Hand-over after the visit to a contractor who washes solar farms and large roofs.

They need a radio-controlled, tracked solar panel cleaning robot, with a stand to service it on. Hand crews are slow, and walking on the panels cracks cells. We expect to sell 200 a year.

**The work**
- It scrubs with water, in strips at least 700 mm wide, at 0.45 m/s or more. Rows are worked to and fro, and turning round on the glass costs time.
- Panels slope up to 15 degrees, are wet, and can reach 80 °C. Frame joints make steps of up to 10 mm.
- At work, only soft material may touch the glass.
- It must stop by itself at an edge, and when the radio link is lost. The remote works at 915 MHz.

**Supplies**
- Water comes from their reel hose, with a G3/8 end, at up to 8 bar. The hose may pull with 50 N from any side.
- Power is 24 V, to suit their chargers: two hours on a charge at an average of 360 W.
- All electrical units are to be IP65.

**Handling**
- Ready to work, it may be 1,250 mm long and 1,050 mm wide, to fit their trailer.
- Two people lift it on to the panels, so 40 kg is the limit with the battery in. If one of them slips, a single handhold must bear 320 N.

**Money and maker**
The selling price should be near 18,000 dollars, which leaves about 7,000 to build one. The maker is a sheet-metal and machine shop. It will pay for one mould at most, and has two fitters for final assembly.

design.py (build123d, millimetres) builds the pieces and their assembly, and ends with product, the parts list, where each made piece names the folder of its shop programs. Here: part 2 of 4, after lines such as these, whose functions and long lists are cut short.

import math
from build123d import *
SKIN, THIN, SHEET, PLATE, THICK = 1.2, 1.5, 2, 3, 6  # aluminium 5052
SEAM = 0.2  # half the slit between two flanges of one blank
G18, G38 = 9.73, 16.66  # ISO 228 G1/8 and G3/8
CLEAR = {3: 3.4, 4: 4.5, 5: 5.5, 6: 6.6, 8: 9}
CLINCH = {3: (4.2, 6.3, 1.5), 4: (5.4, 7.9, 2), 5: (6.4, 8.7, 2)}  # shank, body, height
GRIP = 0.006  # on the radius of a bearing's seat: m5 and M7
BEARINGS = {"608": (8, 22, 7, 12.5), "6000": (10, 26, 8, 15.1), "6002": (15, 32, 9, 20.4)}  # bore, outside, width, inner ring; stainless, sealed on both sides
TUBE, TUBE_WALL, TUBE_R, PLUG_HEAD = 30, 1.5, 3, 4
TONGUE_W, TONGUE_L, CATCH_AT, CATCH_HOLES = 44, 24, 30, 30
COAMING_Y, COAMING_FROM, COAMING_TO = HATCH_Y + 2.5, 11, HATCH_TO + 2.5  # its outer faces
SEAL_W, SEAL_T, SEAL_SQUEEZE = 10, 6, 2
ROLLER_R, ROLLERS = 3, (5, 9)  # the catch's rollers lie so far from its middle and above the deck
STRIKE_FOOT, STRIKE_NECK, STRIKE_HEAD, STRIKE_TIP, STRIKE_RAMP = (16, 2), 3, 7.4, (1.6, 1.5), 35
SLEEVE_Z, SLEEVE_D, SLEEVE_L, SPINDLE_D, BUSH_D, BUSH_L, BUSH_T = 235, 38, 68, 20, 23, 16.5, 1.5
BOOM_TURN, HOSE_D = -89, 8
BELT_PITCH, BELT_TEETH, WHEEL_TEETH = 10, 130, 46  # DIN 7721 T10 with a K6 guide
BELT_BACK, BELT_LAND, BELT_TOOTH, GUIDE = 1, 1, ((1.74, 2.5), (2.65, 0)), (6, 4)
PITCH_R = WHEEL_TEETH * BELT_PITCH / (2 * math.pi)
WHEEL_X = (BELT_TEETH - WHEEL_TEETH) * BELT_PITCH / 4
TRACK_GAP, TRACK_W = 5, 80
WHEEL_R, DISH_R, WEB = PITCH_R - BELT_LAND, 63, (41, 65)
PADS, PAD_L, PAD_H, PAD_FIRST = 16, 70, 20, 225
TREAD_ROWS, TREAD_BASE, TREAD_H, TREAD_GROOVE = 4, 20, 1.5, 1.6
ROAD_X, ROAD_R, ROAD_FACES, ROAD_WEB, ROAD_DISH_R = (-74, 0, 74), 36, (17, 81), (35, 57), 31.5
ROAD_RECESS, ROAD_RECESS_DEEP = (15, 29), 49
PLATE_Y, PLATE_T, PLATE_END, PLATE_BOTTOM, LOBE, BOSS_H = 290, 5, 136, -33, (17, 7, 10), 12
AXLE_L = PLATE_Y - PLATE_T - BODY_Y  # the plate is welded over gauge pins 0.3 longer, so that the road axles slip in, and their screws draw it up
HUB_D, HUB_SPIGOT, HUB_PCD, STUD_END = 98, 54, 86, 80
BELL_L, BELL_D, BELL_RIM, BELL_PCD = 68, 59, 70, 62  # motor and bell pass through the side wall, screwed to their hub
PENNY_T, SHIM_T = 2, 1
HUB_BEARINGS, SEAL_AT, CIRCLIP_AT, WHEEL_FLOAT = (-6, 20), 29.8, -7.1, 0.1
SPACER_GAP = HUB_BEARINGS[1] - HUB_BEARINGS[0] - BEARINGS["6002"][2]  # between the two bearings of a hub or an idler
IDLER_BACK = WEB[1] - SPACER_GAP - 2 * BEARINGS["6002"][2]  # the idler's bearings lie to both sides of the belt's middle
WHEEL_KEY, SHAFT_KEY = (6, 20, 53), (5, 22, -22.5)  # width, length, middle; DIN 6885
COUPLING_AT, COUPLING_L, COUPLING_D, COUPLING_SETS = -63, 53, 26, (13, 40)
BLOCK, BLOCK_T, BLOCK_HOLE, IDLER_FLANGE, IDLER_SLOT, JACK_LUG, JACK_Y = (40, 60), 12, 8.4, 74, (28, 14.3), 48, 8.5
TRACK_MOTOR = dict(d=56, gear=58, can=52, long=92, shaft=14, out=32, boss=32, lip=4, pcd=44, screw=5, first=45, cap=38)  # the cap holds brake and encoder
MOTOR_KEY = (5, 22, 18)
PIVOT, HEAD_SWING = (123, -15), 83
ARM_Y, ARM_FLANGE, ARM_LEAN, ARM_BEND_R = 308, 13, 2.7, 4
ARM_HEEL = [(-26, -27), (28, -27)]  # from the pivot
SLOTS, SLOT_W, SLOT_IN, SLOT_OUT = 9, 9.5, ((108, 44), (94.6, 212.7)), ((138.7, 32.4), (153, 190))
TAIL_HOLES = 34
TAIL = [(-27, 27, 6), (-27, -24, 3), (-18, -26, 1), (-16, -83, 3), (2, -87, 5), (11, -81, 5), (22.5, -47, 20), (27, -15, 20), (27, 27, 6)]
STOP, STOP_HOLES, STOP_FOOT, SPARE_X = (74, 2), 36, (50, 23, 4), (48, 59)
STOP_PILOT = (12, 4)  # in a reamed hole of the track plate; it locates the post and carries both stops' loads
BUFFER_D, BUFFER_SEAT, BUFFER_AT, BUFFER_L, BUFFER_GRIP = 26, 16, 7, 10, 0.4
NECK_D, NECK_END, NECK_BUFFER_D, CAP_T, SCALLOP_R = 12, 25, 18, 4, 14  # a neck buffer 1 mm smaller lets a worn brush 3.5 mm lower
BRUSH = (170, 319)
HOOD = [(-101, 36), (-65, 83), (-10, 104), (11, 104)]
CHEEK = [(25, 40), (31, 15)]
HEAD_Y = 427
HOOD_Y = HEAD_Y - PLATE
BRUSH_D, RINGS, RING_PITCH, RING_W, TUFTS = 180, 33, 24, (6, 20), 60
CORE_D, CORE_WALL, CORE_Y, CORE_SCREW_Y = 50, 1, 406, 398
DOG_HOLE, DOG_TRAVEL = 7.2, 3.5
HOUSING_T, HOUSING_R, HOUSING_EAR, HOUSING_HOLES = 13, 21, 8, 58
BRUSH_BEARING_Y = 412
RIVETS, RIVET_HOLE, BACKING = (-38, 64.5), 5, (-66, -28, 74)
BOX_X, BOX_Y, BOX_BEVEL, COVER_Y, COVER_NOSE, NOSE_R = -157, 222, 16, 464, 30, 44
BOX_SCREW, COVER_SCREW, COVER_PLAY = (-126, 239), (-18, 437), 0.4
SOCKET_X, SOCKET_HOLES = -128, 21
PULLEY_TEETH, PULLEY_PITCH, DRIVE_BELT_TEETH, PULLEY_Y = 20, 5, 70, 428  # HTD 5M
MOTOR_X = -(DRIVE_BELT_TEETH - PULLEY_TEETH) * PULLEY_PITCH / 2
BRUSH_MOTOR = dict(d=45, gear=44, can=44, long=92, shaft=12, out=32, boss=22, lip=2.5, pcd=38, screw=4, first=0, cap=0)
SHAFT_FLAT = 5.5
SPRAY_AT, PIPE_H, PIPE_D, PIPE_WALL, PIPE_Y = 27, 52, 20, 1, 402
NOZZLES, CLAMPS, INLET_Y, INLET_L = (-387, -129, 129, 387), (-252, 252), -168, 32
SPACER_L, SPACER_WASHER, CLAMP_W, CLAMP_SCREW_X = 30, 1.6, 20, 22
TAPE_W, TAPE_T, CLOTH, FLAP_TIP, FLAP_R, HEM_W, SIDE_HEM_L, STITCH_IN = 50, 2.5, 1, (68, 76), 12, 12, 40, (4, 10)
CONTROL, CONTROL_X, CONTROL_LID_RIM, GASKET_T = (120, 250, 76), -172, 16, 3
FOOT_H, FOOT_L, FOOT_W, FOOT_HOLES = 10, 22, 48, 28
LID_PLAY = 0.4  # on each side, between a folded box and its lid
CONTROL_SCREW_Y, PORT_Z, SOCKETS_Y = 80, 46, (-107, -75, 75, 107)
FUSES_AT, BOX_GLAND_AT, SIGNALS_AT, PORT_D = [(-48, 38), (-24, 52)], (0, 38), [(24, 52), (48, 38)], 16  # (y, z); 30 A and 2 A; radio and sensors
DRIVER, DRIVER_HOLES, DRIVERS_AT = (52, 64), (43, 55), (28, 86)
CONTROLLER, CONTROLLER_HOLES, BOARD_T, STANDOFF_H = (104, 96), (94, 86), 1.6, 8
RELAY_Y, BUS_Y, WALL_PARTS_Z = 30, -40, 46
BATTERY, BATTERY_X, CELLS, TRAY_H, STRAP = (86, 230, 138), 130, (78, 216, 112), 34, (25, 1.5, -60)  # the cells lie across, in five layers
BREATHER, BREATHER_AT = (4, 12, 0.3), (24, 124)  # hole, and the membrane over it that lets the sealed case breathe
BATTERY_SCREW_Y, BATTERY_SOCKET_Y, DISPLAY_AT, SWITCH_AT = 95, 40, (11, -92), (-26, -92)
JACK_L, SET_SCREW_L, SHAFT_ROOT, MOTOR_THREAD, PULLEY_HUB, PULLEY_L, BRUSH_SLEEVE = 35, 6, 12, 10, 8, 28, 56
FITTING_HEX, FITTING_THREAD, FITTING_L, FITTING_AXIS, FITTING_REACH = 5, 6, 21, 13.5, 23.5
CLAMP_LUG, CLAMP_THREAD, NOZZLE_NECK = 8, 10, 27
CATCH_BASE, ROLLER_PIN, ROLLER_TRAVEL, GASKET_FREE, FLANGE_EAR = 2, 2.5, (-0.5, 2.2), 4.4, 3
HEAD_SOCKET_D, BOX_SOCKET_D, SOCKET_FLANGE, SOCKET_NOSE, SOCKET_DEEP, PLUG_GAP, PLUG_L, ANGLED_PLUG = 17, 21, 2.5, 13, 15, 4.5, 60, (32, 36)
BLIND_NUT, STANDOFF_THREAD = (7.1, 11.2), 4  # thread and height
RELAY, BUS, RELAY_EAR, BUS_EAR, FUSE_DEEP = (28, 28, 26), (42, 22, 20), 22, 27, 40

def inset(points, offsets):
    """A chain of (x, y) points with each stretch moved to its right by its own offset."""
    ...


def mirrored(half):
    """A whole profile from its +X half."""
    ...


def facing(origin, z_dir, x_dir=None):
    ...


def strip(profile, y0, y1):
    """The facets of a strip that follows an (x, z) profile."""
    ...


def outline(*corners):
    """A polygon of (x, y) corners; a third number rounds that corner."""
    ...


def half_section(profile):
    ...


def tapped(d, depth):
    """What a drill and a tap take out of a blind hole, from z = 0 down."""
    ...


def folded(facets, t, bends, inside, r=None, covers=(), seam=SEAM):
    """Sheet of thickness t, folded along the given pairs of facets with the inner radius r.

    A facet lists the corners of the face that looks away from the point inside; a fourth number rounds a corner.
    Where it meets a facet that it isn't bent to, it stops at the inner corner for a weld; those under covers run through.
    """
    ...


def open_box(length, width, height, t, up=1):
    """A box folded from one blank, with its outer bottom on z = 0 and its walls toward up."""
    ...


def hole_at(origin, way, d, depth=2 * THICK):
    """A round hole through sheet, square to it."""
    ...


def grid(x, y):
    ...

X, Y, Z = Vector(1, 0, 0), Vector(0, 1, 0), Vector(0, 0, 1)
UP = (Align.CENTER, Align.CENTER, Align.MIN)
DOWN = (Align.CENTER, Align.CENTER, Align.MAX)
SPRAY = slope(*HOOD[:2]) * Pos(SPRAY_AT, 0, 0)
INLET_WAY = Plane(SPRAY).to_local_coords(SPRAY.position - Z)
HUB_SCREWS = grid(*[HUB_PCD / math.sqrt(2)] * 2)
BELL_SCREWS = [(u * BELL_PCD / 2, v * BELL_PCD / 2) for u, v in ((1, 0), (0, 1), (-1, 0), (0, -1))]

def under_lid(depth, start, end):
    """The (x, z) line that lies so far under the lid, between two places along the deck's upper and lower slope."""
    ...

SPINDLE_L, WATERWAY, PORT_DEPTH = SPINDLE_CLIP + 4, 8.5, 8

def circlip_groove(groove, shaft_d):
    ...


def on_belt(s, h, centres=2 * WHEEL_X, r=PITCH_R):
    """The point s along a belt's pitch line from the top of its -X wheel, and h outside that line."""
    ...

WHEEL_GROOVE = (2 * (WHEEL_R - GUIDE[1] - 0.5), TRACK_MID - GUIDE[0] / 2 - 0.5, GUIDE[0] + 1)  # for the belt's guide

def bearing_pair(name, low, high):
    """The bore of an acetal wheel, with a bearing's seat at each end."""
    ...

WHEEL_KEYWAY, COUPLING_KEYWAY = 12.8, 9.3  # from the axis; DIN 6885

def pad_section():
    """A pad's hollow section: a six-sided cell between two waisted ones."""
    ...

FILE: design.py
def tread_row(length, row):
    """The triangular blocks of one row of tread."""
    with BuildSketch() as blocks:
        for k in range(-1, 2 * TRACK_W // TREAD_BASE + 2):
            y, tip = k * TREAD_BASE / 2 - TRACK_W / 2, length * ((k + row) % 2)
            corners = [(tip, y), (length - tip, y - TREAD_BASE / 2), (length - tip, y + TREAD_BASE / 2)][::-1 if tip else 1]
            add(outline(*inset([*corners, *corners[:2]], [-TREAD_GROOVE / 2] * 4)[1:-1]))
        Rectangle(2 * length, TRACK_W, mode=Mode.INTERSECT)
    return blocks.sketch


# All pads come flat from one mould, and their soles are buffed, primed and bonded to the belt.
def make_track_pad():
    row_l = PAD_L / TREAD_ROWS
    with BuildPart() as pad:
        extrude(pad_section(), TRACK_W / 2, both=True)
        for row in range(TREAD_ROWS):
            tread = Plane(origin=(row * row_l - PAD_L / 2, PAD_H - TREAD_H, 0), x_dir=X, z_dir=Y)
            extrude(tread * tread_row(row_l, row), TREAD_H, dir=Y)
    return pad.part


ROAD_WHEEL = [(ROAD_DISH_R, ROAD_FACES[0], 0.5), (ROAD_R, ROAD_FACES[0], 1.5), (ROAD_R, ROAD_FACES[1], 1.5), (ROAD_DISH_R, ROAD_FACES[1], 0.5), (ROAD_DISH_R, ROAD_WEB[1], 2),
              *bearing_pair("608", *ROAD_WEB), (ROAD_DISH_R, ROAD_WEB[0], 2)]
ROAD_GROOVE = (2 * (ROAD_R - 2), *WHEEL_GROOVE[1:])


def make_road_wheel():
    with BuildPart() as wheel:
        revolve(half_section(ROAD_WHEEL))
        circlip_groove(ROAD_GROOVE, 2 * ROAD_R)
        with BuildSketch():
            Circle(ROAD_RECESS[1])
            Circle(ROAD_RECESS[0], mode=Mode.SUBTRACT)
        extrude(amount=ROAD_RECESS_DEEP, mode=Mode.SUBTRACT)
    return wheel.part


# The road bearings slip on to their axle, and its screw clamps their inner rings between its shoulder and two spacers.
ROAD_AXLE_L = AXLE_L - 0.3
ROAD_AXLE = [(0, 0), (6, 0, 0.4), (6, ROAD_WEB[0]), (3.995, ROAD_WEB[0]), (3.995, ROAD_AXLE_L, 0.4), (0, ROAD_AXLE_L)]
AXLE_THREAD = 12
ROAD_SPACER, ROAD_BEARING_SPACER = ([(4.1, 0), (6, 0, 0.3), (6, length, 0.3), (4.1, length)] for length in (AXLE_L - ROAD_WEB[1], ROAD_WEB[1] - ROAD_WEB[0] - 2 * BEARINGS["608"][2]))


def make_road_axle():
    with BuildPart() as axle:
        revolve(half_section(ROAD_AXLE))
        with Locations(Pos(0, 0, ROAD_AXLE_L), Rot(180, 0, 0)):
            add(tapped(5, AXLE_THREAD), mode=Mode.SUBTRACT)
    return axle.part


def make_road_spacer():
    with BuildPart() as spacer:
        revolve(half_section(ROAD_SPACER))
    return spacer.part


def make_road_bearing_spacer():
    with BuildPart() as spacer:
        revolve(half_section(ROAD_BEARING_SPACER))
    return spacer.part


HUB_T, HUB_END, SEAT_R = 5, 37, BEARINGS["6002"][1] / 2 - GRIP
DRIVE_HUB = [(SEAT_R, HUB_BEARINGS[0], 0.5), (HUB_SPIGOT / 2 - 0.03, HUB_BEARINGS[0], 0.8), (HUB_SPIGOT / 2 - 0.03, 0), (HUB_D / 2, 0, 0.5), (HUB_D / 2, HUB_T, 0.5), (21, HUB_T),
             (21, HUB_END, 0.5), (17.5, HUB_END, 0.8), (17.5, HUB_BEARINGS[1] + 9), (SEAT_R, HUB_BEARINGS[1] + 9, 0.4), (SEAT_R, HUB_BEARINGS[1]), (14, HUB_BEARINGS[1]),
             (14, HUB_BEARINGS[0] + 9), (SEAT_R, HUB_BEARINGS[0] + 9)]
BELL_FLANGE, BELL_END, BELL_THREAD = 14, 5, 9
MOTOR_BELL = [(TRACK_MOTOR["boss"] / 2 + 0.03, -BELL_L, 0.5), (BELL_D / 2, -BELL_L, 0.5), (BELL_D / 2, -BELL_FLANGE), (BELL_RIM / 2, -BELL_FLANGE, 1), (BELL_RIM / 2, 0, 0.3),
              (HUB_SPIGOT / 2, 0, 0.3), (HUB_SPIGOT / 2, BELL_END - BELL_L), (TRACK_MOTOR["boss"] / 2 + 0.03, BELL_END - BELL_L)]
BELL_ACCESS = 6  # for the coupling's set screws


def motor_screws(motor):
    return [tuple((X * motor["pcd"] / 2).rotate(Axis.Z, motor["first"] + 90 * k))[:2] for k in range(4)]


def make_drive_hub():
    with BuildPart() as hub:
        revolve(half_section(DRIVE_HUB))
        with Locations(*HUB_SCREWS):
            Hole(CLEAR[5] / 2)
        with Locations(*BELL_SCREWS):
            Hole(CLEAR[4] / 2)
    return hub.part


def make_motor_bell():
    with BuildPart() as bell:
        revolve(half_section(MOTOR_BELL))
        with Locations(*BELL_SCREWS):
            add(tapped(4, BELL_THREAD), mode=Mode.SUBTRACT)
        for z in COUPLING_SETS:
            hole_at((0, BELL_D / 2, COUPLING_AT + z), Y, BELL_ACCESS)
        with Locations(*motor_screws(TRACK_MOTOR)):
            Hole(CLEAR[5] / 2)
    return bell.part


SHAFT_END, STUB_R = -35, TRACK_MOTOR["shaft"] / 2
# Only the outer bearing's seat is tight. The spacer backs that bearing's inner ring while the shaft is pressed in.
DRIVE_SHAFT = [(0, SHAFT_END), (STUB_R - 0.01, SHAFT_END, 0.6), (STUB_R - 0.01, COUPLING_AT + COUPLING_L), (7.5, CIRCLIP_AT - 2), (7.5, HUB_BEARINGS[1] - 1), (7.5 + GRIP, HUB_BEARINGS[1]), (7.5 + GRIP, HUB_BEARINGS[1] + 9),
               (10, HUB_BEARINGS[1] + 9, 0.6), (10, WEB[0] - 3), (13, WEB[0] - 3, 0.4), (13, WEB[0], 0.4), (9.98, WEB[0]), (9.98, WEB[1] + WHEEL_FLOAT, 0.6), (4, WEB[1] + WHEEL_FLOAT), (4, STUD_END, 0.9), (0, STUD_END)]
SHAFT_GROOVE = (14.3, CIRCLIP_AT - 0.1, 1.1)  # DIN 471
KEY_FLOORS = {WHEEL_KEY: 6.5, SHAFT_KEY: 4, MOTOR_KEY: 4}  # from the axis


def key_seat(key):
    """The plan of a parallel key on the +X side of its shaft, at the floor of its seat."""
    with BuildSketch(Plane(origin=(KEY_FLOORS[key], 0, key[2]), x_dir=Z, z_dir=X)) as seat:
        SlotOverall(key[1], key[0])
    return seat.sketch


def make_drive_shaft():
    with BuildPart() as shaft:
        revolve(half_section(DRIVE_SHAFT))
        circlip_groove(SHAFT_GROOVE, 15)
        for key, turn in ((WHEEL_KEY, 0), (WHEEL_KEY, 180), (SHAFT_KEY, 0)):
            extrude(Rot(0, 0, turn) * key_seat(key), key[0], mode=Mode.SUBTRACT)
    return shaft.part


COUPLING = [(STUB_R, 0, 0.5), (COUPLING_D / 2, 0, 0.5), (COUPLING_D / 2, COUPLING_L, 0.5), (STUB_R, COUPLING_L, 0.5)]


def make_coupling():
    with BuildPart() as coupling:
        revolve(half_section(COUPLING))
        Box(COUPLING_KEYWAY, SHAFT_KEY[0], COUPLING_L, align=(Align.MIN, Align.CENTER, Align.MIN), mode=Mode.SUBTRACT)
        for z in COUPLING_SETS:
            hole_at((0, COUPLING_D / 2, z), Y, 4, COUPLING_D)
    return coupling.part


IDLER_SPIGOT, IDLER_THREAD = 1.5, 16
IDLER_AXLE = [(0, -IDLER_SPIGOT), (7, -IDLER_SPIGOT, 0.3), (7, 0), (IDLER_FLANGE / 2, 0, 0.5), (IDLER_FLANGE / 2, HUB_T, 0.5), (12, HUB_T), (12, IDLER_BACK - 2, 0.5), (9.75, IDLER_BACK - 2), (9.75, IDLER_BACK),
              (7.5, IDLER_BACK), (7.5, WEB[1] + SHIM_T, 0.4), (4, WEB[1] + SHIM_T), (4, STUD_END, 0.9), (0, STUD_END)]
IDLER_SPACER = [(7.6, 0), (9.75, 0, 0.3), (9.75, SPACER_GAP, 0.3), (7.6, SPACER_GAP)]


def make_idler_axle():
    with BuildPart() as axle:
        revolve(half_section(IDLER_AXLE))
        with Locations(Pos(0, 0, -IDLER_SPIGOT) * Rot(180, 0, 0)):
            add(tapped(8, IDLER_THREAD), mode=Mode.SUBTRACT)
    return axle.part


def make_idler_spacer():  # the same in the drive hubs
    with BuildPart() as spacer:
        revolve(half_section(IDLER_SPACER))
    return spacer.part


def make_tension_block():
    with BuildPart() as block:
        Box(*BLOCK, BLOCK_T, align=UP)
        Hole(BLOCK_HOLE / 2)
    return block.part


# ================================================================ head pivots and stops, from the track plate's outer face
PIVOT_SEAT, POST_THREAD, POST_FLATS, CAP_THREAD = ARM_Y - PLATE_Y, 15, (17, 8), 10
PIVOT_POST = [(0, -POST_THREAD), (4, -POST_THREAD, 0.9), (4, 0), (10, 0), (10, PIVOT_SEAT - 4, 0.5), (7, PIVOT_SEAT - 4), (7, PIVOT_SEAT), (5, PIVOT_SEAT), (5, PIVOT_SEAT + 7.7, 0.4), (0, PIVOT_SEAT + 7.7)]
PILOT_R = STOP_PILOT[0] / 2 - 0.015
STOP_POST = [(0, -STOP_PILOT[1]), (PILOT_R, -STOP_PILOT[1], 0.5), (PILOT_R, 0), (STOP_FOOT[0] / 2, 0), (STOP_FOOT[0] / 2, STOP_FOOT[2], 0.5), (11, STOP_FOOT[2]), (11, BUFFER_AT), (BUFFER_SEAT / 2, BUFFER_AT),
             (BUFFER_SEAT / 2, BUFFER_AT + BUFFER_L, 0.5), (NECK_D / 2, BUFFER_AT + BUFFER_L), (NECK_D / 2, NECK_END, 0.4), (0, NECK_END)]


def cap_profile(d, land):
    """A cap under an ISO 10642 M5 screw, which bears on a land of that diameter."""
    return [(2.7, 0), (land / 2, 0), (land / 2, 0.5), (d / 2, 0.5), (d / 2, CAP_T, 0.8), (5.6, CAP_T), (2.7, CAP_T - 2.9)]


PIVOT_CAP, STOP_CAP = cap_profile(17, 14), cap_profile(23, 14)


def make_pivot_post():
    with BuildPart() as post:
        revolve(half_section(PIVOT_POST))
        across, high = POST_FLATS
        with Locations((0, across), (0, -across)):
            Box(across, across, high, align=UP, mode=Mode.SUBTRACT)  # spanner flats
        with Locations((0, 0, PIVOT_POST[-1][1])):
            add(tapped(5, CAP_THREAD), mode=Mode.SUBTRACT)
    return post.part


def make_stop_post():
    with BuildPart() as post:
        revolve(half_section(STOP_POST))
        Box(STOP_FOOT[0], STOP_FOOT[1], 3 * NECK_END, mode=Mode.INTERSECT)
        with Locations((STOP_HOLES / 2, 0), (-STOP_HOLES / 2, 0)):
            Hole(CLEAR[5] / 2)
        with Locations((0, 0, NECK_END)):
            add(tapped(5, CAP_THREAD), mode=Mode.SUBTRACT)
    return post.part


def make_pivot_cap():
    with BuildPart() as cap:
        revolve(half_section(PIVOT_CAP))
    return cap.part


def make_stop_cap():
    with BuildPart() as cap:
        revolve(half_section(STOP_CAP))
    return cap.part


# ================================================================ heads
def arm_edge(z):
    """The x of an arm's folded edge, which leans on the stop's buffer."""
    lean = math.radians(ARM_LEAN)
    return STOP[0] + BUFFER_D / 2 / math.cos(lean) - (z - STOP[1]) * math.tan(lean)


def arm(side):
    back = [(BRUSH[0] + x, BRUSH[1] - z) for x, z in HOOD]  # the hood's rear facets
    setback = ARM_BEND_R + PLATE
    on_hood = lambda x: back[0][1] + (x - back[0][0]) * (back[1][1] - back[0][1]) / (back[1][0] - back[0][0])
    top = on_hood(arm_edge(back[0][1]))
    top = on_hood(arm_edge(top))
    heel = PIVOT[1] - 11
    face = [(arm_edge(heel), heel), *[(PIVOT[0] + x, PIVOT[1] + z) for x, z in ARM_HEEL], (back[3][0] - 6, back[3][1]), back[2], back[1], (arm_edge(top), top)]
    rim = [(arm_edge(z), side * y, z) for y, z in ((0, heel), (0, top - setback - 3), (-ARM_FLANGE, top - setback - 3), (-ARM_FLANGE, heel))]
    with BuildPart() as plate:
        add(folded({"face": [(x, 0, z) for x, z in face], "rim": rim}, PLATE, [("face", "rim")], (0, -side, 0), r=ARM_BEND_R))
        with BuildSketch(Plane.XZ):
            for k in range(SLOTS):
                a, b = (Vector(*first) + (Vector(*last) - Vector(*first)) * (k / (SLOTS - 1)) for first, last in (SLOT_IN, SLOT_OUT))
                SlotCenterPoint((a + b) / 2, b, SLOT_W)
            with Locations(PIVOT):
                Circle(23 / 2)
                with Locations(*grid(TAIL_HOLES, TAIL_HOLES)):
                    Circle(CLINCH[5][0] / 2)
        extrude(amount=PLATE, both=True, mode=Mode.SUBTRACT)
    return plate.part


def make_arm_drive_side():
    return arm(1)


def make_arm_plain_side():
    return arm(-1)


def make_tail_plate():
    """It has a scallop for each of the track plate's three pairs of holes; the first one meets the stop."""
    lands = [Vector(x - PIVOT[0], STOP[1] - PIVOT[1]).rotate(Axis.Z, HEAD_SWING + k) for k, x in enumerate((STOP[0], *SPARE_X[::-1]))]
    with BuildPart() as tail:
        with BuildSketch():
            add(outline(*TAIL))
            with Locations(*[land + X * (NECK_BUFFER_D / 2 - SCALLOP_R) for land in lands]):
                Circle(SCALLOP_R, mode=Mode.SUBTRACT)
            Circle(BEARINGS["6000"][1] / 2 - GRIP, mode=Mode.SUBTRACT)
            with Locations(*grid(TAIL_HOLES, TAIL_HOLES)):
                Circle(CLEAR[5] / 2, mode=Mode.SUBTRACT)
        extrude(amount=THICK)
    return tail.part


def both_edges(half):
    """A head's whole profile from its +Z half."""
    return [(p[0], -p[1], *p[2:]) for p in half[::-1]] + half


def make_hood():
    bends = [(3, 2), (3, 4), (2, 1), (4, 5), (1, 0), (5, 6)]
    with BuildPart() as hood:
        add(folded(strip(both_edges(HOOD), -HOOD_Y, HOOD_Y), SKIN, bends, (0, 0, 0), r=PLATE))
        for ys, d in ((NOZZLES, 16), (CLAMPS, CLEAR[6])):
            with Locations(*[SPRAY * Pos(0, y) for y in ys]):
                Cylinder(d / 2, 2 * PLATE, mode=Mode.SUBTRACT)
    return hood.part


END_EDGE = [*[(*p, 4) for p in HOOD[1:3]], (*HOOD[3], 2), (*CHEEK[0], 30), (*CHEEK[1], 30)]
BOX_INSIDE = HOOD[0][1] - THIN - COVER_PLAY
BOX_EDGE = [(BOX_X + THIN + COVER_PLAY, HOOD[0][1] - BOX_BEVEL - 1), (BOX_X + BOX_BEVEL + 1, BOX_INSIDE), (HOOD[0][0], BOX_INSIDE)]  # inside the motor box
HOUSING_SCREWS = [(0, HOUSING_HOLES / 2), (0, -HOUSING_HOLES / 2)]
RIVET_HOLES = [RIVETS, (RIVETS[0], -RIVETS[1])]


def make_end_plate():
    with BuildPart() as plate:
        with BuildSketch():
            add(outline(*both_edges([(*HOOD[0], 4), *END_EDGE])))
            with Locations(*HOUSING_SCREWS):
                Circle(CLEAR[6] / 2, mode=Mode.SUBTRACT)
            with Locations(*RIVET_HOLES):
                Circle(RIVET_HOLE / 2, mode=Mode.SUBTRACT)
        extrude(amount=PLATE)
    return plate.part


def make_drive_plate():
    with BuildPart() as plate:
        with BuildSketch():
            add(outline(*both_edges([*BOX_EDGE, HOOD[0], *END_EDGE])))
            with Locations(*HOUSING_SCREWS):
                Circle(CLEAR[6] / 2, mode=Mode.SUBTRACT)
            SlotCenterPoint((25, 0), (0, 0), 15, mode=Mode.SUBTRACT)  # the brush shaft slides in here
            with Locations((MOTOR_X, 0)):  # slots to tension the belt
                SlotCenterToCenter(2, BRUSH_MOTOR["boss"] + 0.3, mode=Mode.SUBTRACT)
                with Locations(*motor_screws(BRUSH_MOTOR)):
                    SlotCenterToCenter(2, CLEAR[4], mode=Mode.SUBTRACT)
        extrude(amount=PLATE)
    return plate.part


def make_backing_plate():
    with BuildPart() as plate:
        with BuildSketch():
            near, far, half = BACKING
            add(outline(*both_edges([(near, 40, 20), (RIVETS[0] - 10, half, 5), (far, half, 5)])))
            with Locations(*RIVET_HOLES):
                Circle(RIVET_HOLE / 2, mode=Mode.SUBTRACT)
        extrude(amount=THIN)
    return plate.part


def cover_facets():
    side, near, top, bevel = HOOD[0][1], HOOD[0][0], BOX_X, BOX_BEVEL
    crown, eave, knee = side - bevel, COVER_Y - bevel, top + bevel
    nose = lambda z: COVER_NOSE - NOSE_R + math.sqrt(NOSE_R ** 2 - z ** 2)
    bulge = lambda a, b: 1.85 * nose((a + b) / 2) - 0.85 * (nose(a) + nose(b)) / 2  # the corner that is rounded into the nose's arc
    brim, chin = nose(crown), nose(side)
    peak = lambda s: (top + bevel / 2, eave + bevel / 2, s * (crown + bevel / 2))
    facets = {"roof": [(top, BOX_Y, -crown), (top, eave, -crown), (top, eave, crown), (top, BOX_Y, crown)],
              "face": [(knee, COVER_Y, -crown), (brim, COVER_Y, -crown), (bulge(-crown, crown), COVER_Y, 0, NOSE_R - 2), (brim, COVER_Y, crown), (knee, COVER_Y, crown)],
              "brow": [(knee, COVER_Y, -crown), (knee, COVER_Y, crown), peak(1), (top, eave, crown), (top, eave, -crown), peak(-1)]}
    for s in (1, -1):
        facets[f"roof bevel {s}"] = [(top, BOX_Y, s * crown), (top, eave, s * crown), peak(s), (knee, eave, s * side), (knee, BOX_Y, s * side)]
        facets[f"bevel {s}"] = [(knee, COVER_Y, s * crown), (brim, COVER_Y, s * crown), (bulge(crown, side), eave + bevel / 2, s * (crown + bevel / 2), NOSE_R - 2), (chin, eave, s * side),
                                (knee, eave, s * side), peak(s)]
        facets[f"side {s}"] = [(knee, eave, s * side), (chin, eave, s * side), (chin, HEAD_Y, s * side), (knee, HEAD_Y, s * side)]
        facets[f"box side {s}"] = [(knee, BOX_Y, s * side), (knee, HEAD_Y, s * side), (near, HEAD_Y, s * side), (near, BOX_Y, s * side)]
    return facets


def make_motor_box():
    bends = [pair for s in (1, -1) for pair in (("roof", f"roof bevel {s}"), (f"roof bevel {s}", f"box side {s}"))]
    with BuildPart() as box:
        add(folded(cover_facets(), THIN, bends, (MOTOR_X, 0, 0)))
        for s in (1, -1):
            hole_at((*BOX_SCREW, s * HOOD[0][1]), Z, CLEAR[4])
    return box.part


def make_belt_cover():
    bends = [("face", "brow"), *[pair for s in (1, -1) for pair in (("face", f"bevel {s}"), (f"bevel {s}", f"side {s}"))]]
    with BuildPart() as cover:
        add(folded(cover_facets(), THIN, bends, (0, 0, 0)))
        for s in (1, -1):
            hole_at((*COVER_SCREW, s * HOOD[0][1]), Z, CLEAR[4])
    return cover.part


def make_cover_nose():
    """The rolled wall that closes the belt cover's round end."""
    side, high = HOOD[0][1], COVER_Y - HEAD_Y
    roof = inset(mirrored([(side - BOX_BEVEL, high), (side, high - BOX_BEVEL), (side, 0)]), [THIN + SEAM * (k % 2) for k in range(5)])
    with BuildPart() as inside:
        extrude(Plane.YZ * outline(*roof), 2 * NOSE_R)
        Cylinder(NOSE_R, high, rotation=(0, 0, 180), align=UP, mode=Mode.INTERSECT)
    with BuildPart() as nose:
        thicken(inside.faces().filter_by(GeomType.CYLINDER)[0], -THIN)
    return nose.part


SOCKET_SCREWS = [(SOCKET_X + x, z) for x, z in grid(SOCKET_HOLES, SOCKET_HOLES)]


def make_socket_bracket():
    (knee, side), near = BOX_EDGE[1], HOOD[0][0]
    facets = {"end": [(x, BOX_Y, z) for x, z in both_edges(BOX_EDGE)]}
    for s in (1, -1):
        facets[s] = [(knee, BOX_Y, s * side), (near - 2, BOX_Y, s * side), (near - 2, BOX_SCREW[1] + 8, s * side, 3), (knee, BOX_SCREW[1] + 8, s * side, 3)]
    with BuildPart() as bracket:
        add(folded(facets, SHEET, [("end", 1), ("end", -1)], (0, HEAD_Y, 0)))
        hole_at((SOCKET_X, BOX_Y, 0), Y, 19.5)
        for x, z in SOCKET_SCREWS:
            hole_at((x, BOX_Y, z), Y, CLINCH[3][0])
        for s in (1, -1):
            hole_at((*BOX_SCREW, s * side), Z, CLINCH[4][0])
    return bracket.part


def make_cover_lug():
    reach = COVER_SCREW[1] - HEAD_Y
    with BuildPart() as lug:
        with BuildSketch():
            add(outline((-7, -reach), (7, -reach), (7, 7, 4), (-7, 7, 4)))
            Circle(CLINCH[4][0] / 2, mode=Mode.SUBTRACT)
        extrude(amount=PLATE)
    return lug.part


HOUSING_SEAT, HOUSING_LIP = BRUSH_BEARING_Y + 9.3 - (HOOD_Y - HOUSING_T), 13
HOUSING_LEAN = math.asin((HOUSING_R - HOUSING_EAR) / (HOUSING_HOLES / 2))
HOUSING_FLANK = [(x + r * math.sin(HOUSING_LEAN), r * math.cos(HOUSING_LEAN)) for x, r in ((0, HOUSING_R), (HOUSING_HOLES / 2, HOUSING_EAR))]


def housing_outline():
    with BuildSketch() as oval:
        Circle(HOUSING_R)
        with Locations((HOUSING_HOLES / 2, 0), (-HOUSING_HOLES / 2, 0)):
            Circle(HOUSING_EAR)
        add(outline(*mirrored(HOUSING_FLANK), *[(x, -y) for x, y in mirrored(HOUSING_FLANK)[::-1]]))
    return oval.sketch


def make_bearing_housing():
    with BuildPart() as housing:
        extrude(housing_outline(), HOUSING_T)
        revolve(half_section([(0, 0), (0, HOUSING_T), (SEAT_R + 0.5, HOUSING_T), (SEAT_R, HOUSING_T - 0.5), (SEAT_R, HOUSING_T - HOUSING_SEAT), (HOUSING_LIP, HOUSING_T - HOUSING_SEAT), (HOUSING_LIP, 0)]), mode=Mode.SUBTRACT)
        with Locations((HOUSING_HOLES / 2, 0), (-HOUSING_HOLES / 2, 0)):
            Hole(6 / 2)
    return housing.part


def make_brush_core():
    with BuildPart() as core:
        Cylinder(CORE_D / 2, 2 * CORE_Y)
        Cylinder(CORE_D / 2 - CORE_WALL, 2 * CORE_Y, mode=Mode.SUBTRACT)
        for z in (-CORE_SCREW_Y, CORE_SCREW_Y):
            hole_at((0, 0, z), X, CLEAR[4], 2 * CORE_D)
    return core.part


STUB_PLUG, STUB_BORES, STUB_COLLAR = 50, (17, 22), 14  # bonded into the core with epoxy, with a thicker collar for the screws
STUB_SEAT, STUB_END = BRUSH_BEARING_Y - CORE_Y, PULLEY_Y + 28 - CORE_Y
STUB = [(0, -1), (STUB_BORES[0], -1), (STUB_BORES[0], -STUB_COLLAR), (STUB_BORES[1], -STUB_COLLAR), (STUB_BORES[1], -STUB_PLUG),
        (CORE_D / 2 - CORE_WALL - 0.12, -STUB_PLUG, 0.8), (CORE_D / 2 - CORE_WALL - 0.12, 0), (CORE_D / 2, 0), (CORE_D / 2, 3, 0.5),
        (9.75, 3), (9.75, STUB_SEAT), (7.5 + GRIP, STUB_SEAT), (7.5 + GRIP, STUB_SEAT + 9.5, 0.5)]
IDLE_STUB = [*STUB, (0, STUB_SEAT + 9.5)]
DRIVE_STUB = [*STUB, (5.99, STUB_SEAT + 9.5), (5.99, STUB_END, 0.6), (0, STUB_END)]
STUB_FLAT = (PULLEY_Y - CORE_Y, 10)  # start, length


def brush_stub(profile):
    with BuildPart() as stub:
        revolve(half_section(profile))
        hole_at((0, 0, CORE_SCREW_Y - CORE_Y), X, 4, 2 * CORE_D)
    return stub.part


def make_idle_stub():
    return brush_stub(IDLE_STUB)


def make_drive_stub():
    with BuildPart() as stub:
        add(brush_stub(DRIVE_STUB))
        with Locations((SHAFT_FLAT, 0, STUB_FLAT[0])):
            Box(2, 12, STUB_FLAT[1], align=(Align.MIN, Align.CENTER, Align.MIN), mode=Mode.SUBTRACT)
    return stub.part


FLAP = [*inset(HOOD[1:3], [-TAPE_T - CLOTH]), (HOOD[3][0] + 1, HOOD[3][1] + CLOTH + 0.5), FLAP_TIP]


def make_flap():
    with BuildPart() as flap:
        add(folded(strip(FLAP, -HEAD_Y, HEAD_Y), CLOTH, [(0, 1), (1, 2)], (0, 0, 0), r=FLAP_R))
    return flap.part


def make_flap_hem():
    with BuildPart() as hem:
        Box(HEM_W, 2 * HEAD_Y, CLOTH, align=UP)
    return hem.part

def make_flap_side_hem():
    with BuildPart() as hem:
        Box(SIDE_HEM_L, HEM_W, CLOTH, align=UP)
    return hem.part


JET_D = 7


def make_spray_pipe():
    with BuildPart() as pipe:
        with BuildSketch(Plane.XZ):
            Circle(PIPE_D / 2)
            Circle(PIPE_D / 2 - PIPE_WALL, mode=Mode.SUBTRACT)
        extrude(amount=PIPE_Y, both=True)
        for y in NOZZLES:
            hole_at((0, y, -PIPE_D / 2), Z, JET_D)
        hole_at(INLET_WAY * (PIPE_D / 2) + Y * INLET_Y, INLET_WAY, JET_D)
    return pipe.part


PIPE_PLUG = [(0, -5), (PIPE_D / 2 - PIPE_WALL - 0.15, -5, 0.5), (PIPE_D / 2 - PIPE_WALL - 0.15, 0), (PIPE_D / 2, 0), (PIPE_D / 2, 8, 1), (0, 8)]
INLET_START = 6.5
PIPE_INLET = [(JET_D / 2, INLET_START), (8, INLET_START), (8, INLET_L, 0.5), (JET_D / 2, INLET_L)]
PIPE_SPACER = [(3.3, 0), (6.5, 0, 0.3), (6.5, SPACER_L, 0.3), (3.3, SPACER_L)]


def make_pipe_plug():
    with BuildPart() as plug:
        revolve(half_section(PIPE_PLUG))
    return plug.part


def make_pipe_inlet():
    with BuildPart() as inlet:
        revolve(half_section(PIPE_INLET))
        Cylinder(PIPE_D / 2, PIPE_D, rotation=(90, 0, 0), mode=Mode.SUBTRACT)  # saddle on the pipe
        with Locations((0, 0, INLET_L)):
            add(tapped(G18, PORT_DEPTH), mode=Mode.SUBTRACT)
    return inlet.part


def make_pipe_spacer():
    with BuildPart() as spacer:
        revolve(half_section(PIPE_SPACER))
    return spacer.part


# ================================================================ control box and battery
DRIVERS = grid(*(2 * v for v in DRIVERS_AT))
STANDOFFS = [(x + u, y + v) for x, y in DRIVERS for u, v in grid(*DRIVER_HOLES)] + grid(*CONTROLLER_HOLES)
CONTROL_TOP = CONTROL[2] + GASKET_T + THIN
CONTROL_SCREW_Z = CONTROL_TOP - CONTROL_LID_RIM + 5.5
CONTROL_LID = tuple(size + 2 * (THIN + LID_PLAY) for size in CONTROL[:2])
WALL_SCREWS = (RELAY_Y + RELAY_EAR, BUS_Y - BUS_EAR, BUS_Y + BUS_EAR)
SMALL_PORTS = [*FUSES_AT, BOX_GLAND_AT, *SIGNALS_AT]
FOOT_NUTS = [(s * FOOT_HOLES / 2, -FOOT_L / 2 - 1) for s in (-1, 1)]  # across the foot, and from the end plate's outer face


def make_control_box():  # a channel, welded tight between two end plates
    half, inside = CONTROL[0] / 2, CONTROL[1] / 2 - THIN
    with BuildPart() as box:
        add(folded(strip(mirrored([(half, 0), (half, CONTROL[2])]), -inside, inside), THIN, [(1, 0), (1, 2)], (0, 0, 1)))
        with BuildSketch():
            with Locations(*STANDOFFS):
                Circle(4.2 / 2)
        extrude(amount=THIN, mode=Mode.SUBTRACT)
        for y in SOCKETS_Y:
            hole_at((-half, y, PORT_Z), X, BOX_SOCKET_D + 0.2)
        for y, z in SMALL_PORTS:
            hole_at((-half, y, z), X, PORT_D + 0.2)
        for y in WALL_SCREWS:
            hole_at((half, y, WALL_PARTS_Z), X, CLEAR[4])
        for x, y in grid(CONTROL[0], 2 * CONTROL_SCREW_Y):
            hole_at((x, y, CONTROL_SCREW_Z), X, CLINCH[4][0])
    return box.part


def make_control_box_end():  # with a foot, so that no screw of the floor enters the box
    (x, _, z), sole, foot = (size / 2 for size in CONTROL), CONTROL[0] / 2 + FOOT_H, FOOT_W / 2
    facets = {"end": [(u, 0, v) for u, v in ((-x, -z), (x, -z), (x, -foot), (sole, -foot), (sole, foot), (x, foot), (x, z), (-x, z))],
              "foot": [(sole, 0, -foot), (sole, 0, foot), (sole, -FOOT_L, foot, 3), (sole, -FOOT_L, -foot, 3)]}
    with BuildPart() as end:
        add(folded(facets, THIN, [("end", "foot")], (0, -1, 0)))
        for across, y in FOOT_NUTS:
            hole_at((sole, y, across), X, CLINCH[5][0])
    return end.part


def make_control_lid():
    with BuildPart() as lid:
        add(open_box(*CONTROL_LID, CONTROL_LID_RIM, THIN, up=-1))
        for x, y in grid(CONTROL_LID[0], 2 * CONTROL_SCREW_Y):
            hole_at((x, y, CONTROL_SCREW_Z - CONTROL_TOP), X, CLEAR[4])
    return lid.part


def bare_board(size, holes):
    with BuildPart() as board:
        with BuildSketch():
            RectangleRounded(*size, 2)
            with Locations(*grid(*holes)):
                Circle(3.2 / 2, mode=Mode.SUBTRACT)
        extrude(amount=BOARD_T)
    return board.part


def make_driver_board():
    return bare_board(DRIVER, DRIVER_HOLES)


def make_controller_board():
    return bare_board(CONTROLLER, CONTROLLER_HOLES)


TRAY = (BATTERY[0] + 2 * (LID_PLAY + THIN + STRAP[1] + THIN + 0.1), BATTERY[1] + 2 * (THIN + 1))
STRAP_SLOT_Z, BATTERY_RIM = TRAY_H - 11, 18
BATTERY_TOP = BATTERY[2] + GASKET_T + THIN
BATTERY_SCREW_Z = BATTERY_TOP - BATTERY_RIM + 6


def make_battery_tray():
    with BuildPart() as tray:
        add(open_box(*TRAY, TRAY_H, THIN))
        with BuildSketch(Plane.YZ):
            with Locations((STRAP[2], STRAP_SLOT_Z)):
                SlotOverall(STRAP[0] + 6, 4)
        extrude(amount=TRAY[0], both=True, mode=Mode.SUBTRACT)
        with BuildSketch():
            RectangleRounded(TRAY[0] - 36, TRAY[1] - 50, 8)
        extrude(amount=THIN, mode=Mode.SUBTRACT)
    return tray.part


def make_battery_shell():
    """Half of the battery's case; two are welded rim to rim."""
    x, y, z = BATTERY[0] / 2, BATTERY[1] / 2, BATTERY[2]
    facets = {"wall": [(x, -y, 0), (x, y, 0), (x, y, z), (x, -y, z)], "bottom": [(0, -y, 0), (0, y, 0), (x, y, 0), (x, -y, 0)]}
    facets |= {s: [(0, s * y, 0), (x, s * y, 0), (x, s * y, z), (0, s * y, z)] for s in (1, -1)}
    with BuildPart() as shell:
        add(folded(facets, THIN, [("wall", 1), ("wall", -1), ("wall", "bottom")], (0, 0, 1), covers=["bottom"]))
        for s in (1, -1):
            hole_at((x, s * BATTERY_SCREW_Y, BATTERY_SCREW_Z), X, CLINCH[4][0])
        hole_at((BREATHER_AT[0], y, BREATHER_AT[1]), Y, BREATHER[0])
    return shell.part


def make_battery_lid():
    half = BATTERY[0] / 2 + THIN + LID_PLAY
    facets = strip(mirrored([(half, 0), (half, -BATTERY_RIM)]), -BATTERY[1] / 2, BATTERY[1] / 2)
    with BuildPart() as lid:
        add(folded(facets, THIN, [(1, 0), (1, 2)], (0, 0, -1)))
        for x, y in grid(2 * half, 2 * BATTERY_SCREW_Y):
            hole_at((x, y, BATTERY_SCREW_Z - BATTERY_TOP), X, CLEAR[4])
        with BuildSketch():
            with Locations(DISPLAY_AT):
                Rectangle(45.4, 26.4)
            with Locations(SWITCH_AT):
                Rectangle(13, 19.3)
            with Locations((0, BATTERY_SOCKET_Y)):
                Circle(BOX_SOCKET_D / 2 + 0.1)
        extrude(amount=-THIN, mode=Mode.SUBTRACT)
    return lid.part


# ================================================================ bought: fasteners, bearings and seals
SCREW_HEADS = {"ISO7380": {3: (5.7, 1.65), 4: (7.6, 2.2), 5: (9.5, 2.75), 6: (10.5, 3.3)},
               "ISO4762": {3: (5.5, 3), 4: (7, 4), 5: (8.5, 5), 6: (10, 6), 8: (13, 8)}, "ISO10642": {5: (11.2, 3.1)}}
HEX_HEADS = {6: (10, 4), 8: (13, 5.3)}  # ISO 4017: across flats, height
NYLOC = {3: (5.5, 2.4, 4), 4: (7, 3.2, 5), 8: (13, 6.8, 9.2)}  # across flats, hexagon, height


def turned(profile):
    with BuildPart() as part:
        revolve(half_section(profile))
    return part.part


def ring(bore, outside, height, z=0):
    return turned([(bore / 2, z), (outside / 2, z), (outside / 2, z + height), (bore / 2, z + height)])


def hexagon(across, height, z=0):
    with BuildPart() as prism:
        with BuildSketch(Plane.XY.offset(z)):
            RegularPolygon(across / 2, 6, major_radius=False)
        extrude(amount=height)
    return prism.part


def make_screw(kind, d, length):
    head, high = SCREW_HEADS[kind][d]
    top = {"ISO7380": [(d / 2, 0), (head / 2, 0), (head / 2, 0.15 * high), (0.45 * head, 0.42 * high), (0.36 * head, 0.74 * high), (0.22 * head, high), (0, high)],
           "ISO4762": [(d / 2, 0), (head / 2, 0), (head / 2, high, d / 10), (0, high)], "ISO10642": [(d / 2, -high), (head / 2, 0), (0, 0)]}[kind]
    with BuildPart() as screw:
        revolve(half_section([(0, -length), (d / 2, -length, 0.12 * d), *top]))
        add(hexagon(d * (0.8 if kind == "ISO4762" else 0.6), -0.6 * high, top[-1][1]), mode=Mode.SUBTRACT)
    return screw.part


def button(d, length):
    return make_screw("ISO7380", d, length)


def cap_screw(d, length):
    return make_screw("ISO4762", d, length)


def hex_screw(d, length):
    with BuildPart() as screw:
        revolve(half_section([(0, -length), (d / 2, -length, d / 10), (d / 2, 0), (0, 0)]))
        add(hexagon(*HEX_HEADS[d]))
    return screw.part


def make_set_screw():
    with BuildPart() as screw:
        revolve(half_section([(0, -SET_SCREW_L), (2, -SET_SCREW_L, 0.45), (2, 0), (0, 0)]))
        add(hexagon(2, -2), mode=Mode.SUBTRACT)
    return screw.part


def make_nut(d, across, height, collar=0):
    with BuildPart() as nut:
        add(hexagon(across, height))
        revolve(half_section([(0, 0), (0.58 * across, 0, 0.06 * across), (0.58 * across, height, 0.06 * across), (0, height)]), mode=Mode.INTERSECT)
        if collar:
            revolve(half_section([(0, height), (0.47 * across, height), (0.47 * across, collar, 0.07 * across), (0, collar)]))
        Hole(d / 2)
    return nut.part


def nyloc(d):
    return make_nut(d, *NYLOC[d])


def clinch_nut(d):
    shank, body, height = CLINCH[d]
    return turned([(d / 2, -0.9), (shank / 2, -0.9), (shank / 2, 0), (body / 2, 0), (body / 2, height), (d / 2, height)])


def make_blind_nut():
    (shank, body, height), (deep, high) = CLINCH[4], BLIND_NUT
    return turned([(2, -0.9), (shank / 2, -0.9), (shank / 2, 0), (body / 2, 0), (body / 2, 1.5 * height), (2.6, 1.5 * height), (2.6, high, 0.5), (0, high), (0, deep), (2, deep)])


def make_blind_standoff():
    floor = STANDOFF_H - STANDOFF_THREAD
    return turned([(0, 0), (CLINCH[3][0] / 2, 0), (CLINCH[3][0] / 2, STANDOFF_H), (1.5, STANDOFF_H), (1.5, floor), (0, floor)])


def inner_ring(name):
    bore, _, width, shoulder = BEARINGS[name]
    return ring(bore, shoulder, width)


def outer_ring(name):
    _, outside, width, shoulder = BEARINGS[name]
    r, race = shoulder / 2 + 0.05, outside / 2 - (shoulder - BEARINGS[name][0]) / 2
    return turned([(r, 0.3), (race, 0.3), (race, 0), (outside / 2, 0, 0.3), (outside / 2, width, 0.3), (race, width), (race, width - 0.3), (r, width - 0.3)])


def make_shaft_seal():
    return turned([(11.5, 0), (17.5, 0, 0.5), (17.5, 7, 0.5), (15.5, 7), (15.5, 2), (12.2, 2), (12.2, 6.6), (11.6, 6.6), (10, 5), (11.4, 2)])


def make_circlip(groove, thickness, width, lug):
    with BuildPart() as clip:
        with BuildSketch():
            with Locations((0, 0.2 * width)):
                Circle(groove / 2 + 0.8 * width)
            Rectangle(3 * lug, groove / 2 + 0.8 * lug, align=(Align.CENTER, Align.MAX))
            Circle(groove / 2, mode=Mode.SUBTRACT)
            Rectangle(lug, groove, align=(Align.CENTER, Align.MAX), mode=Mode.SUBTRACT)
        extrude(amount=thickness)
    return clip.part


def make_key(key):
    with BuildPart() as bar:
        extrude(key_seat(key), key[0])
    return bar.part


def make_flanged_bush():
    return turned([(SPINDLE_D / 2, -BUSH_T), (15, -BUSH_T), (15, 0), (BUSH_D / 2, 0), (BUSH_D / 2, BUSH_L - BUSH_T, 0.5), (SPINDLE_D / 2, BUSH_L - BUSH_T)])


def make_rivet():
    grip = PLATE + THIN
    return turned([(1.5, 2), (3.4, 1.6), (5, 0.7), (5, 0), (2.4, 0), (2.4, -grip), (3.5, -grip - 0.4), (3.5, -grip - 2.5), (2.4, -grip - 5.5), (0, -grip - 5.5), (0, 0.6), (1.5, 0.6)])


def make_tube_plug():
    with BuildPart() as plug:
        with BuildSketch():
            RectangleRounded(TUBE, TUBE, TUBE_R)
        extrude(amount=PLUG_HEAD)
        fillet(plug.faces().sort_by(Axis.Z)[-1].edges(), 1.6)
        with BuildSketch():
            ribs = TUBE - 2 * TUBE_WALL + 0.04
            RectangleRounded(ribs, ribs, TUBE_R - TUBE_WALL + 0.02)
            Rectangle(TUBE - 7, TUBE - 7, mode=Mode.SUBTRACT)
        extrude(amount=-13)
    return plug.part


# ================================================================ bought: drives
def make_gearmotor(motor):
    can_end = -motor["gear"] - motor["long"]
    body = [(0, can_end - motor["cap"]), (motor["can"] / 2 - 4, can_end - motor["cap"], 1), (motor["can"] / 2 - 4, can_end), (motor["can"] / 2, can_end, 1.5)] if motor["cap"] else [(0, can_end), (motor["can"] / 2, can_end, 1.5)]
    with BuildPart() as case:
        revolve(half_section([*body, (motor["can"] / 2, -motor["gear"]), (motor["d"] / 2, -motor["gear"]), (motor["d"] / 2, 0, 0.5), (motor["boss"] / 2, 0), (motor["boss"] / 2, motor["lip"], 0.5),
                              (motor["shaft"] / 2 + 0.05, motor["lip"]), (motor["shaft"] / 2 + 0.05, -SHAFT_ROOT), (0, -SHAFT_ROOT)]))
        with Locations(*motor_screws(motor)):
            Hole(motor["screw"] / 2, MOTOR_THREAD)
    return case.part


def make_gearmotor_shaft(motor):
    with BuildPart() as shaft:
        revolve(half_section([(0, -SHAFT_ROOT), (motor["shaft"] / 2 - 0.01, -SHAFT_ROOT), (motor["shaft"] / 2 - 0.01, motor["out"], 0.6), (0, motor["out"])]))
        if motor is TRACK_MOTOR:
            extrude(key_seat(MOTOR_KEY), MOTOR_KEY[0], mode=Mode.SUBTRACT)
        else:
            with Locations((SHAFT_FLAT, 0, motor["lip"] + 1)):
                Box(2, motor["shaft"], motor["out"], align=(Align.MIN, Align.CENTER, Align.MIN), mode=Mode.SUBTRACT)
    return shaft.part


def toothed_belt(teeth, pitch, wheel_teeth, back, land, tooth):
    """The section of an endless belt round two equal wheels, with a tooth on top of the -X wheel."""
    centres, r = (teeth - wheel_teeth) * pitch / 2, wheel_teeth * pitch / (2 * math.pi)
    flanks = [(-u, h) for u, h in tooth[::-1]] + list(tooth)
    with BuildSketch() as section:
        SlotCenterToCenter(centres, 2 * (r + back))
        add(outline(*[on_belt(k * pitch + u, -land - h, centres, r) for k in range(teeth) for u, h in flanks]), mode=Mode.SUBTRACT)
    return section.sketch


def make_track_belt():
    with BuildPart() as belt:
        extrude(toothed_belt(BELT_TEETH, BELT_PITCH, WHEEL_TEETH, BELT_BACK, BELT_LAND, BELT_TOOTH), TRACK_W / 2, both=True)
        with BuildSketch():
            SlotCenterToCenter(2 * WHEEL_X, 2 * PITCH_R)
            SlotCenterToCenter(2 * WHEEL_X, 2 * (WHEEL_R - GUIDE[1]), mode=Mode.SUBTRACT)
        extrude(amount=GUIDE[0] / 2, both=True)
    return belt.part


def make_brush_belt():
    with BuildPart() as belt:
        extrude(toothed_belt(DRIVE_BELT_TEETH, PULLEY_PITCH, PULLEY_TEETH, 1.17, 0.57, ((0.6, 1.9), (1.3, 1.2), (1.55, 0))), 15 / 2, both=True)
    return belt.part


def make_pulley(flanged):
    r = PULLEY_TEETH * PULLEY_PITCH / (2 * math.pi) - 0.59
    with BuildPart() as pulley:
        with BuildSketch(Plane.XY.offset(PULLEY_HUB)):
            Circle(r)
            with PolarLocations(r, PULLEY_TEETH):
                add(outline((0.3, 1.65), (-2.16, 1.5, 1.2), (-2.16, -1.5, 1.2), (0.3, -1.65)), mode=Mode.SUBTRACT)
        extrude(amount=PULLEY_L - PULLEY_HUB)
        Cylinder(23 / 2, PULLEY_HUB, align=UP)
        if flanged:
            with Locations((0, 0, PULLEY_HUB), (0, 0, PULLEY_L - 1.5)):
                Cylinder(36 / 2, 1.5, align=UP)
        Hole(BRUSH_MOTOR["shaft"] / 2)
        for way in (X, Y):
            hole_at(way * 9 + Z * (PULLEY_HUB / 2), way, 4, 10)
    return pulley.part


def make_roller_brush():
    """Nylon tufts that fan out from rings on a polypropylene sleeve, each ring turned by half a tuft."""
    knot, tip, step = BRUSH_SLEEVE / 2 + 12, BRUSH_D / 2, 2 * math.pi / TUFTS
    plan = [(r * math.cos(k * step), r * math.sin(k * step)) for r, k in ((knot, 0.5), (tip, 0.2))]
    with BuildPart() as tuft:
        extrude(outline(*both_edges(plan)), RING_PITCH / 2, both=True)
        extrude(Plane.XZ * outline(*both_edges([(x, wide / 2) for (x, _), wide in zip(plan, RING_W)])), RING_PITCH / 2, both=True, mode=Mode.INTERSECT)
    with BuildPart() as tufts:
        with BuildSketch(Plane.XY.offset(-RING_W[0] / 2)):
            RegularPolygon(knot, TUFTS, rotation=180 / TUFTS)
            Circle(BRUSH_SLEEVE / 2, mode=Mode.SUBTRACT)
        extrude(amount=RING_W[0])
        with PolarLocations(0, TUFTS):
            add(tuft.part)
    with BuildPart() as sleeve:
        add(ring(CORE_D + 0.2, BRUSH_SLEEVE, 2 * CORE_Y, -CORE_Y))
        hole_at((0, 0, CORE_SCREW_Y), X, DOG_HOLE, 2 * CORE_D)
        with BuildSketch(Plane.YZ):
            SlotCenterPoint((0, -CORE_Y), (0, DOG_TRAVEL - CORE_SCREW_Y), DOG_HOLE)
        extrude(amount=CORE_D, both=True, mode=Mode.SUBTRACT)
    rings = [Pos(0, 0, (k - (RINGS - 1) / 2) * RING_PITCH) * Rot(0, 0, 180 / TUFTS * (k % 2)) * tufts.part.solid() for k in range(RINGS)]
    return sleeve.part.solid().fuse(*rings, glue=True)


# ================================================================ bought: water
SWIVEL_SPIGOT = [(4, FITTING_HEX + 2), (5, FITTING_HEX + 2), (5, FITTING_HEX + 4)]


def push_in_port(mouth):
    """The socket of a push-in fitting for the hose, cut back from its mouth."""
    with Locations(mouth):
        Cylinder(HOSE_D / 2 + 0.1, 15, align=DOWN, mode=Mode.SUBTRACT)


def push_in_barrel(length):
    return turned([(0, 0), (6.9, 0), (6.9, length - 2.5, 0.6), (5, length - 2.5), (5, length - 1.4), (6, length - 1.4), (6, length, 0.3), (0, length)])


def make_push_in_stud():
    with BuildPart() as stud:
        add(hexagon(14, FITTING_HEX))
        revolve(half_section([(0, -FITTING_THREAD), (G18 / 2, -FITTING_THREAD, 0.5), (G18 / 2, 0), (4, 0), *SWIVEL_SPIGOT, (0, FITTING_HEX + 4)]))
        Hole(6 / 2)
    return stud.part


def make_push_in_straight():
    with BuildPart() as fitting:
        add(make_push_in_stud())
        add(push_in_barrel(FITTING_L))
        Hole(6 / 2)
        push_in_port(Pos(0, 0, FITTING_L))
    return fitting.part


def push_in_branches(ways):
    with BuildPart() as body:
        revolve(half_section([(0, FITTING_HEX + 0.1), (6.9, FITTING_HEX + 0.1), (6.9, FITTING_AXIS + 7.2, 2.5), (0, FITTING_AXIS + 7.2)]))
        for way in ways:
            add(facing((0, 0, FITTING_AXIS), way) * (Pos(0, 0, 3) * push_in_barrel(FITTING_REACH - 3)))
        for way in ways:
            hole_at(Z * FITTING_AXIS + way * (FITTING_REACH / 2), way, 5.6, FITTING_REACH)
            push_in_port(facing(Z * FITTING_AXIS + way * FITTING_REACH, way))
        Cylinder(6 / 2, FITTING_AXIS + 2, align=UP, mode=Mode.SUBTRACT)
        revolve(half_section([(0, 0), (4.05, 0), *[(r + 0.05, z + dz) for (r, z), dz in zip(SWIVEL_SPIGOT, (-0.05, -0.05, 0.05))], (0, FITTING_HEX + 4.05)]), mode=Mode.SUBTRACT)
    return body.part


def make_push_in_elbow():
    return push_in_branches([X])


def make_push_in_tee():
    with BuildPart() as tee:
        add(push_in_branches([Y, -Y]))
        add(make_push_in_stud())
        add(ring(7, 12, FITTING_HEX, 4.5))
    return tee.part


def hinged_clamp():
    """The two jaws that close round the spray pipe, with the hinge at -X and the screw at +X."""
    jaws = [(27, CLAMP_LUG, 2), (18, CLAMP_LUG), (16.5, 12.5), (9, 19, 4), (-9, 19, 4), (-18, 11), (-24, 4, 3)]
    with BuildPart() as clamp:
        extrude(Plane.XZ * outline(*both_edges(jaws)), CLAMP_W / 2, both=True)
        revolve(half_section([(0, 12), (8.5, 12), (8.5, 23, 1.5), (5, 23), (5, 22), (0, 22)]))
        for x, z in ((-12, 16), (-15.5, 13), (-19, 9.6), (-22, 6)):  # grip ribs
            with Locations(facing((x, 0, z), Y)):
                Cylinder(1.2, CLAMP_W - 2)
        Box(30, 2 * CLAMP_W, 1, align=(Align.MIN, Align.CENTER, Align.CENTER), mode=Mode.SUBTRACT)
        hole_at((-19.5, 0, 0), Y, 2.5, 2 * CLAMP_W)
        with Locations((CLAMP_SCREW_X, 0, 0)):
            Cylinder(CLEAR[4] / 2, 2 * CLAMP_LUG, align=UP, mode=Mode.SUBTRACT)
            Cylinder(4 / 2, 2 * CLAMP_LUG, align=DOWN, mode=Mode.SUBTRACT)
    return clamp.part


def make_nozzle_body():
    with BuildPart() as body:
        add(hinged_clamp())
        revolve(half_section([(0, -8), (9.9, -8), (9.9, -17), (12, -19), (12, -21), (10.5, -21), (10.5, -23), (12, -23), (12, -NOZZLE_NECK), (9.5, -NOZZLE_NECK), (9.5, -NOZZLE_NECK - 13), (0, -NOZZLE_NECK - 13)]))
        with Locations((0, 0, -NOZZLE_NECK - 6)):
            Box(23, 5, 4)  # bayonet lugs
        hole_at((0, 0, 0), Y, PIPE_D, 2 * CLAMP_W)
        Cylinder(6 / 2, PIPE_H, align=DOWN, mode=Mode.SUBTRACT)
    return body.part


def make_nozzle_cap():
    with BuildPart() as cap:
        band = -NOZZLE_NECK - 12
        revolve(half_section([(0, 0.5 - PIPE_H), (11, 0.5 - PIPE_H), (13, 6 - PIPE_H), (13, band), (16, band, 0.6), (16, -NOZZLE_NECK, 1), (0, -NOZZLE_NECK)]))
        with Locations((0, 0, -NOZZLE_NECK - 1)):
            Box(40, 6, 22, align=DOWN)
            Box(34, 14, 13, align=DOWN)
        with Locations((0, 0, band)):
            for turn in (45, 90, 135):  # ribs under the band
                Box(31, 3, 9, rotation=(0, 0, turn), align=DOWN)
        with Locations((0, 0, -NOZZLE_NECK)):
            Cylinder(9.55, 13, align=DOWN, mode=Mode.SUBTRACT)
        with Locations((0, 0, -NOZZLE_NECK - 6)):
            Box(23.1, 5.1, 4, mode=Mode.SUBTRACT)
        Hole(2 / 2)
    return cap.part


def make_pipe_clamp():
    with BuildPart() as clamp:
        add(hinged_clamp())
        Cylinder(8, PIPE_H - SPACER_L, align=DOWN)
        hole_at((0, 0, 0), Y, PIPE_D, 2 * CLAMP_W)
        hole_at((0, 0, SPACER_L - PIPE_H), Z, 6, 2 * CLAMP_THREAD)
    return clamp.part


# ================================================================ bought: lids, flaps and battery
def make_lid_seal():
    with BuildPart() as seal:
        for past, mode in (((SEAL_W - THIN) / 2, Mode.ADD), (-(SEAL_W + THIN) / 2, Mode.SUBTRACT)):
            back, face = (under_lid(depth, COAMING_FROM - past, COAMING_TO + past) for depth in (0, SEAL_T))
            extrude(Plane.XZ * outline(*back, *face[::-1]), COAMING_Y + past, both=True, mode=mode)
    return seal.part


def make_roller_catch():
    with BuildPart() as catch:
        Box(23, CATCH_HOLES + 8, CATCH_BASE, align=UP)
        with Locations((-10.75, 0, 0), (10.75, 0, 0)):
            Box(1.5, 20, ROLLERS[1] + ROLLER_R, align=UP)
        Box(12, STRIKE_HEAD, CATCH_BASE, align=UP, mode=Mode.SUBTRACT)
        with Locations((0, -CATCH_HOLES / 2), (0, CATCH_HOLES / 2)):
            Hole(CLEAR[3] / 2)
        with BuildSketch(Plane.YZ):
            with Locations(*[(s * (ROLLERS[0] + sum(ROLLER_TRAVEL) / 2), ROLLERS[1]) for s in (1, -1)]):
                SlotCenterToCenter(ROLLER_TRAVEL[1] - ROLLER_TRAVEL[0], ROLLER_PIN + 0.1)
        extrude(amount=12, both=True, mode=Mode.SUBTRACT)
    return catch.part


def make_catch_roller():
    return turned(both_edges([(ROLLER_R, 9.9), (ROLLER_PIN / 2, 9.9), (ROLLER_PIN / 2, 11.5), (0, 11.5)]))


def make_flap_tape():
    with BuildPart() as tape:
        Box(TAPE_W, 2 * HOOD_Y, TAPE_T, align=UP)
    return tape.part


def make_strap():
    width, t, _ = STRAP
    inner, outer, top = BATTERY[0] / 2 + THIN + LID_PLAY, TRAY[0] / 2, THIN + BATTERY_TOP
    path = mirrored([(inner, top), (inner, STRAP_SLOT_Z + 2 - t), (outer + t, STRAP_SLOT_Z + 2 - t), (outer + t, TRAY_H + 16)])
    with BuildPart() as strap:
        extrude(Plane.XZ * outline(*path, *inset(path, [-t] * (len(path) - 1))[::-1]), width / 2, both=True)
    return strap.part
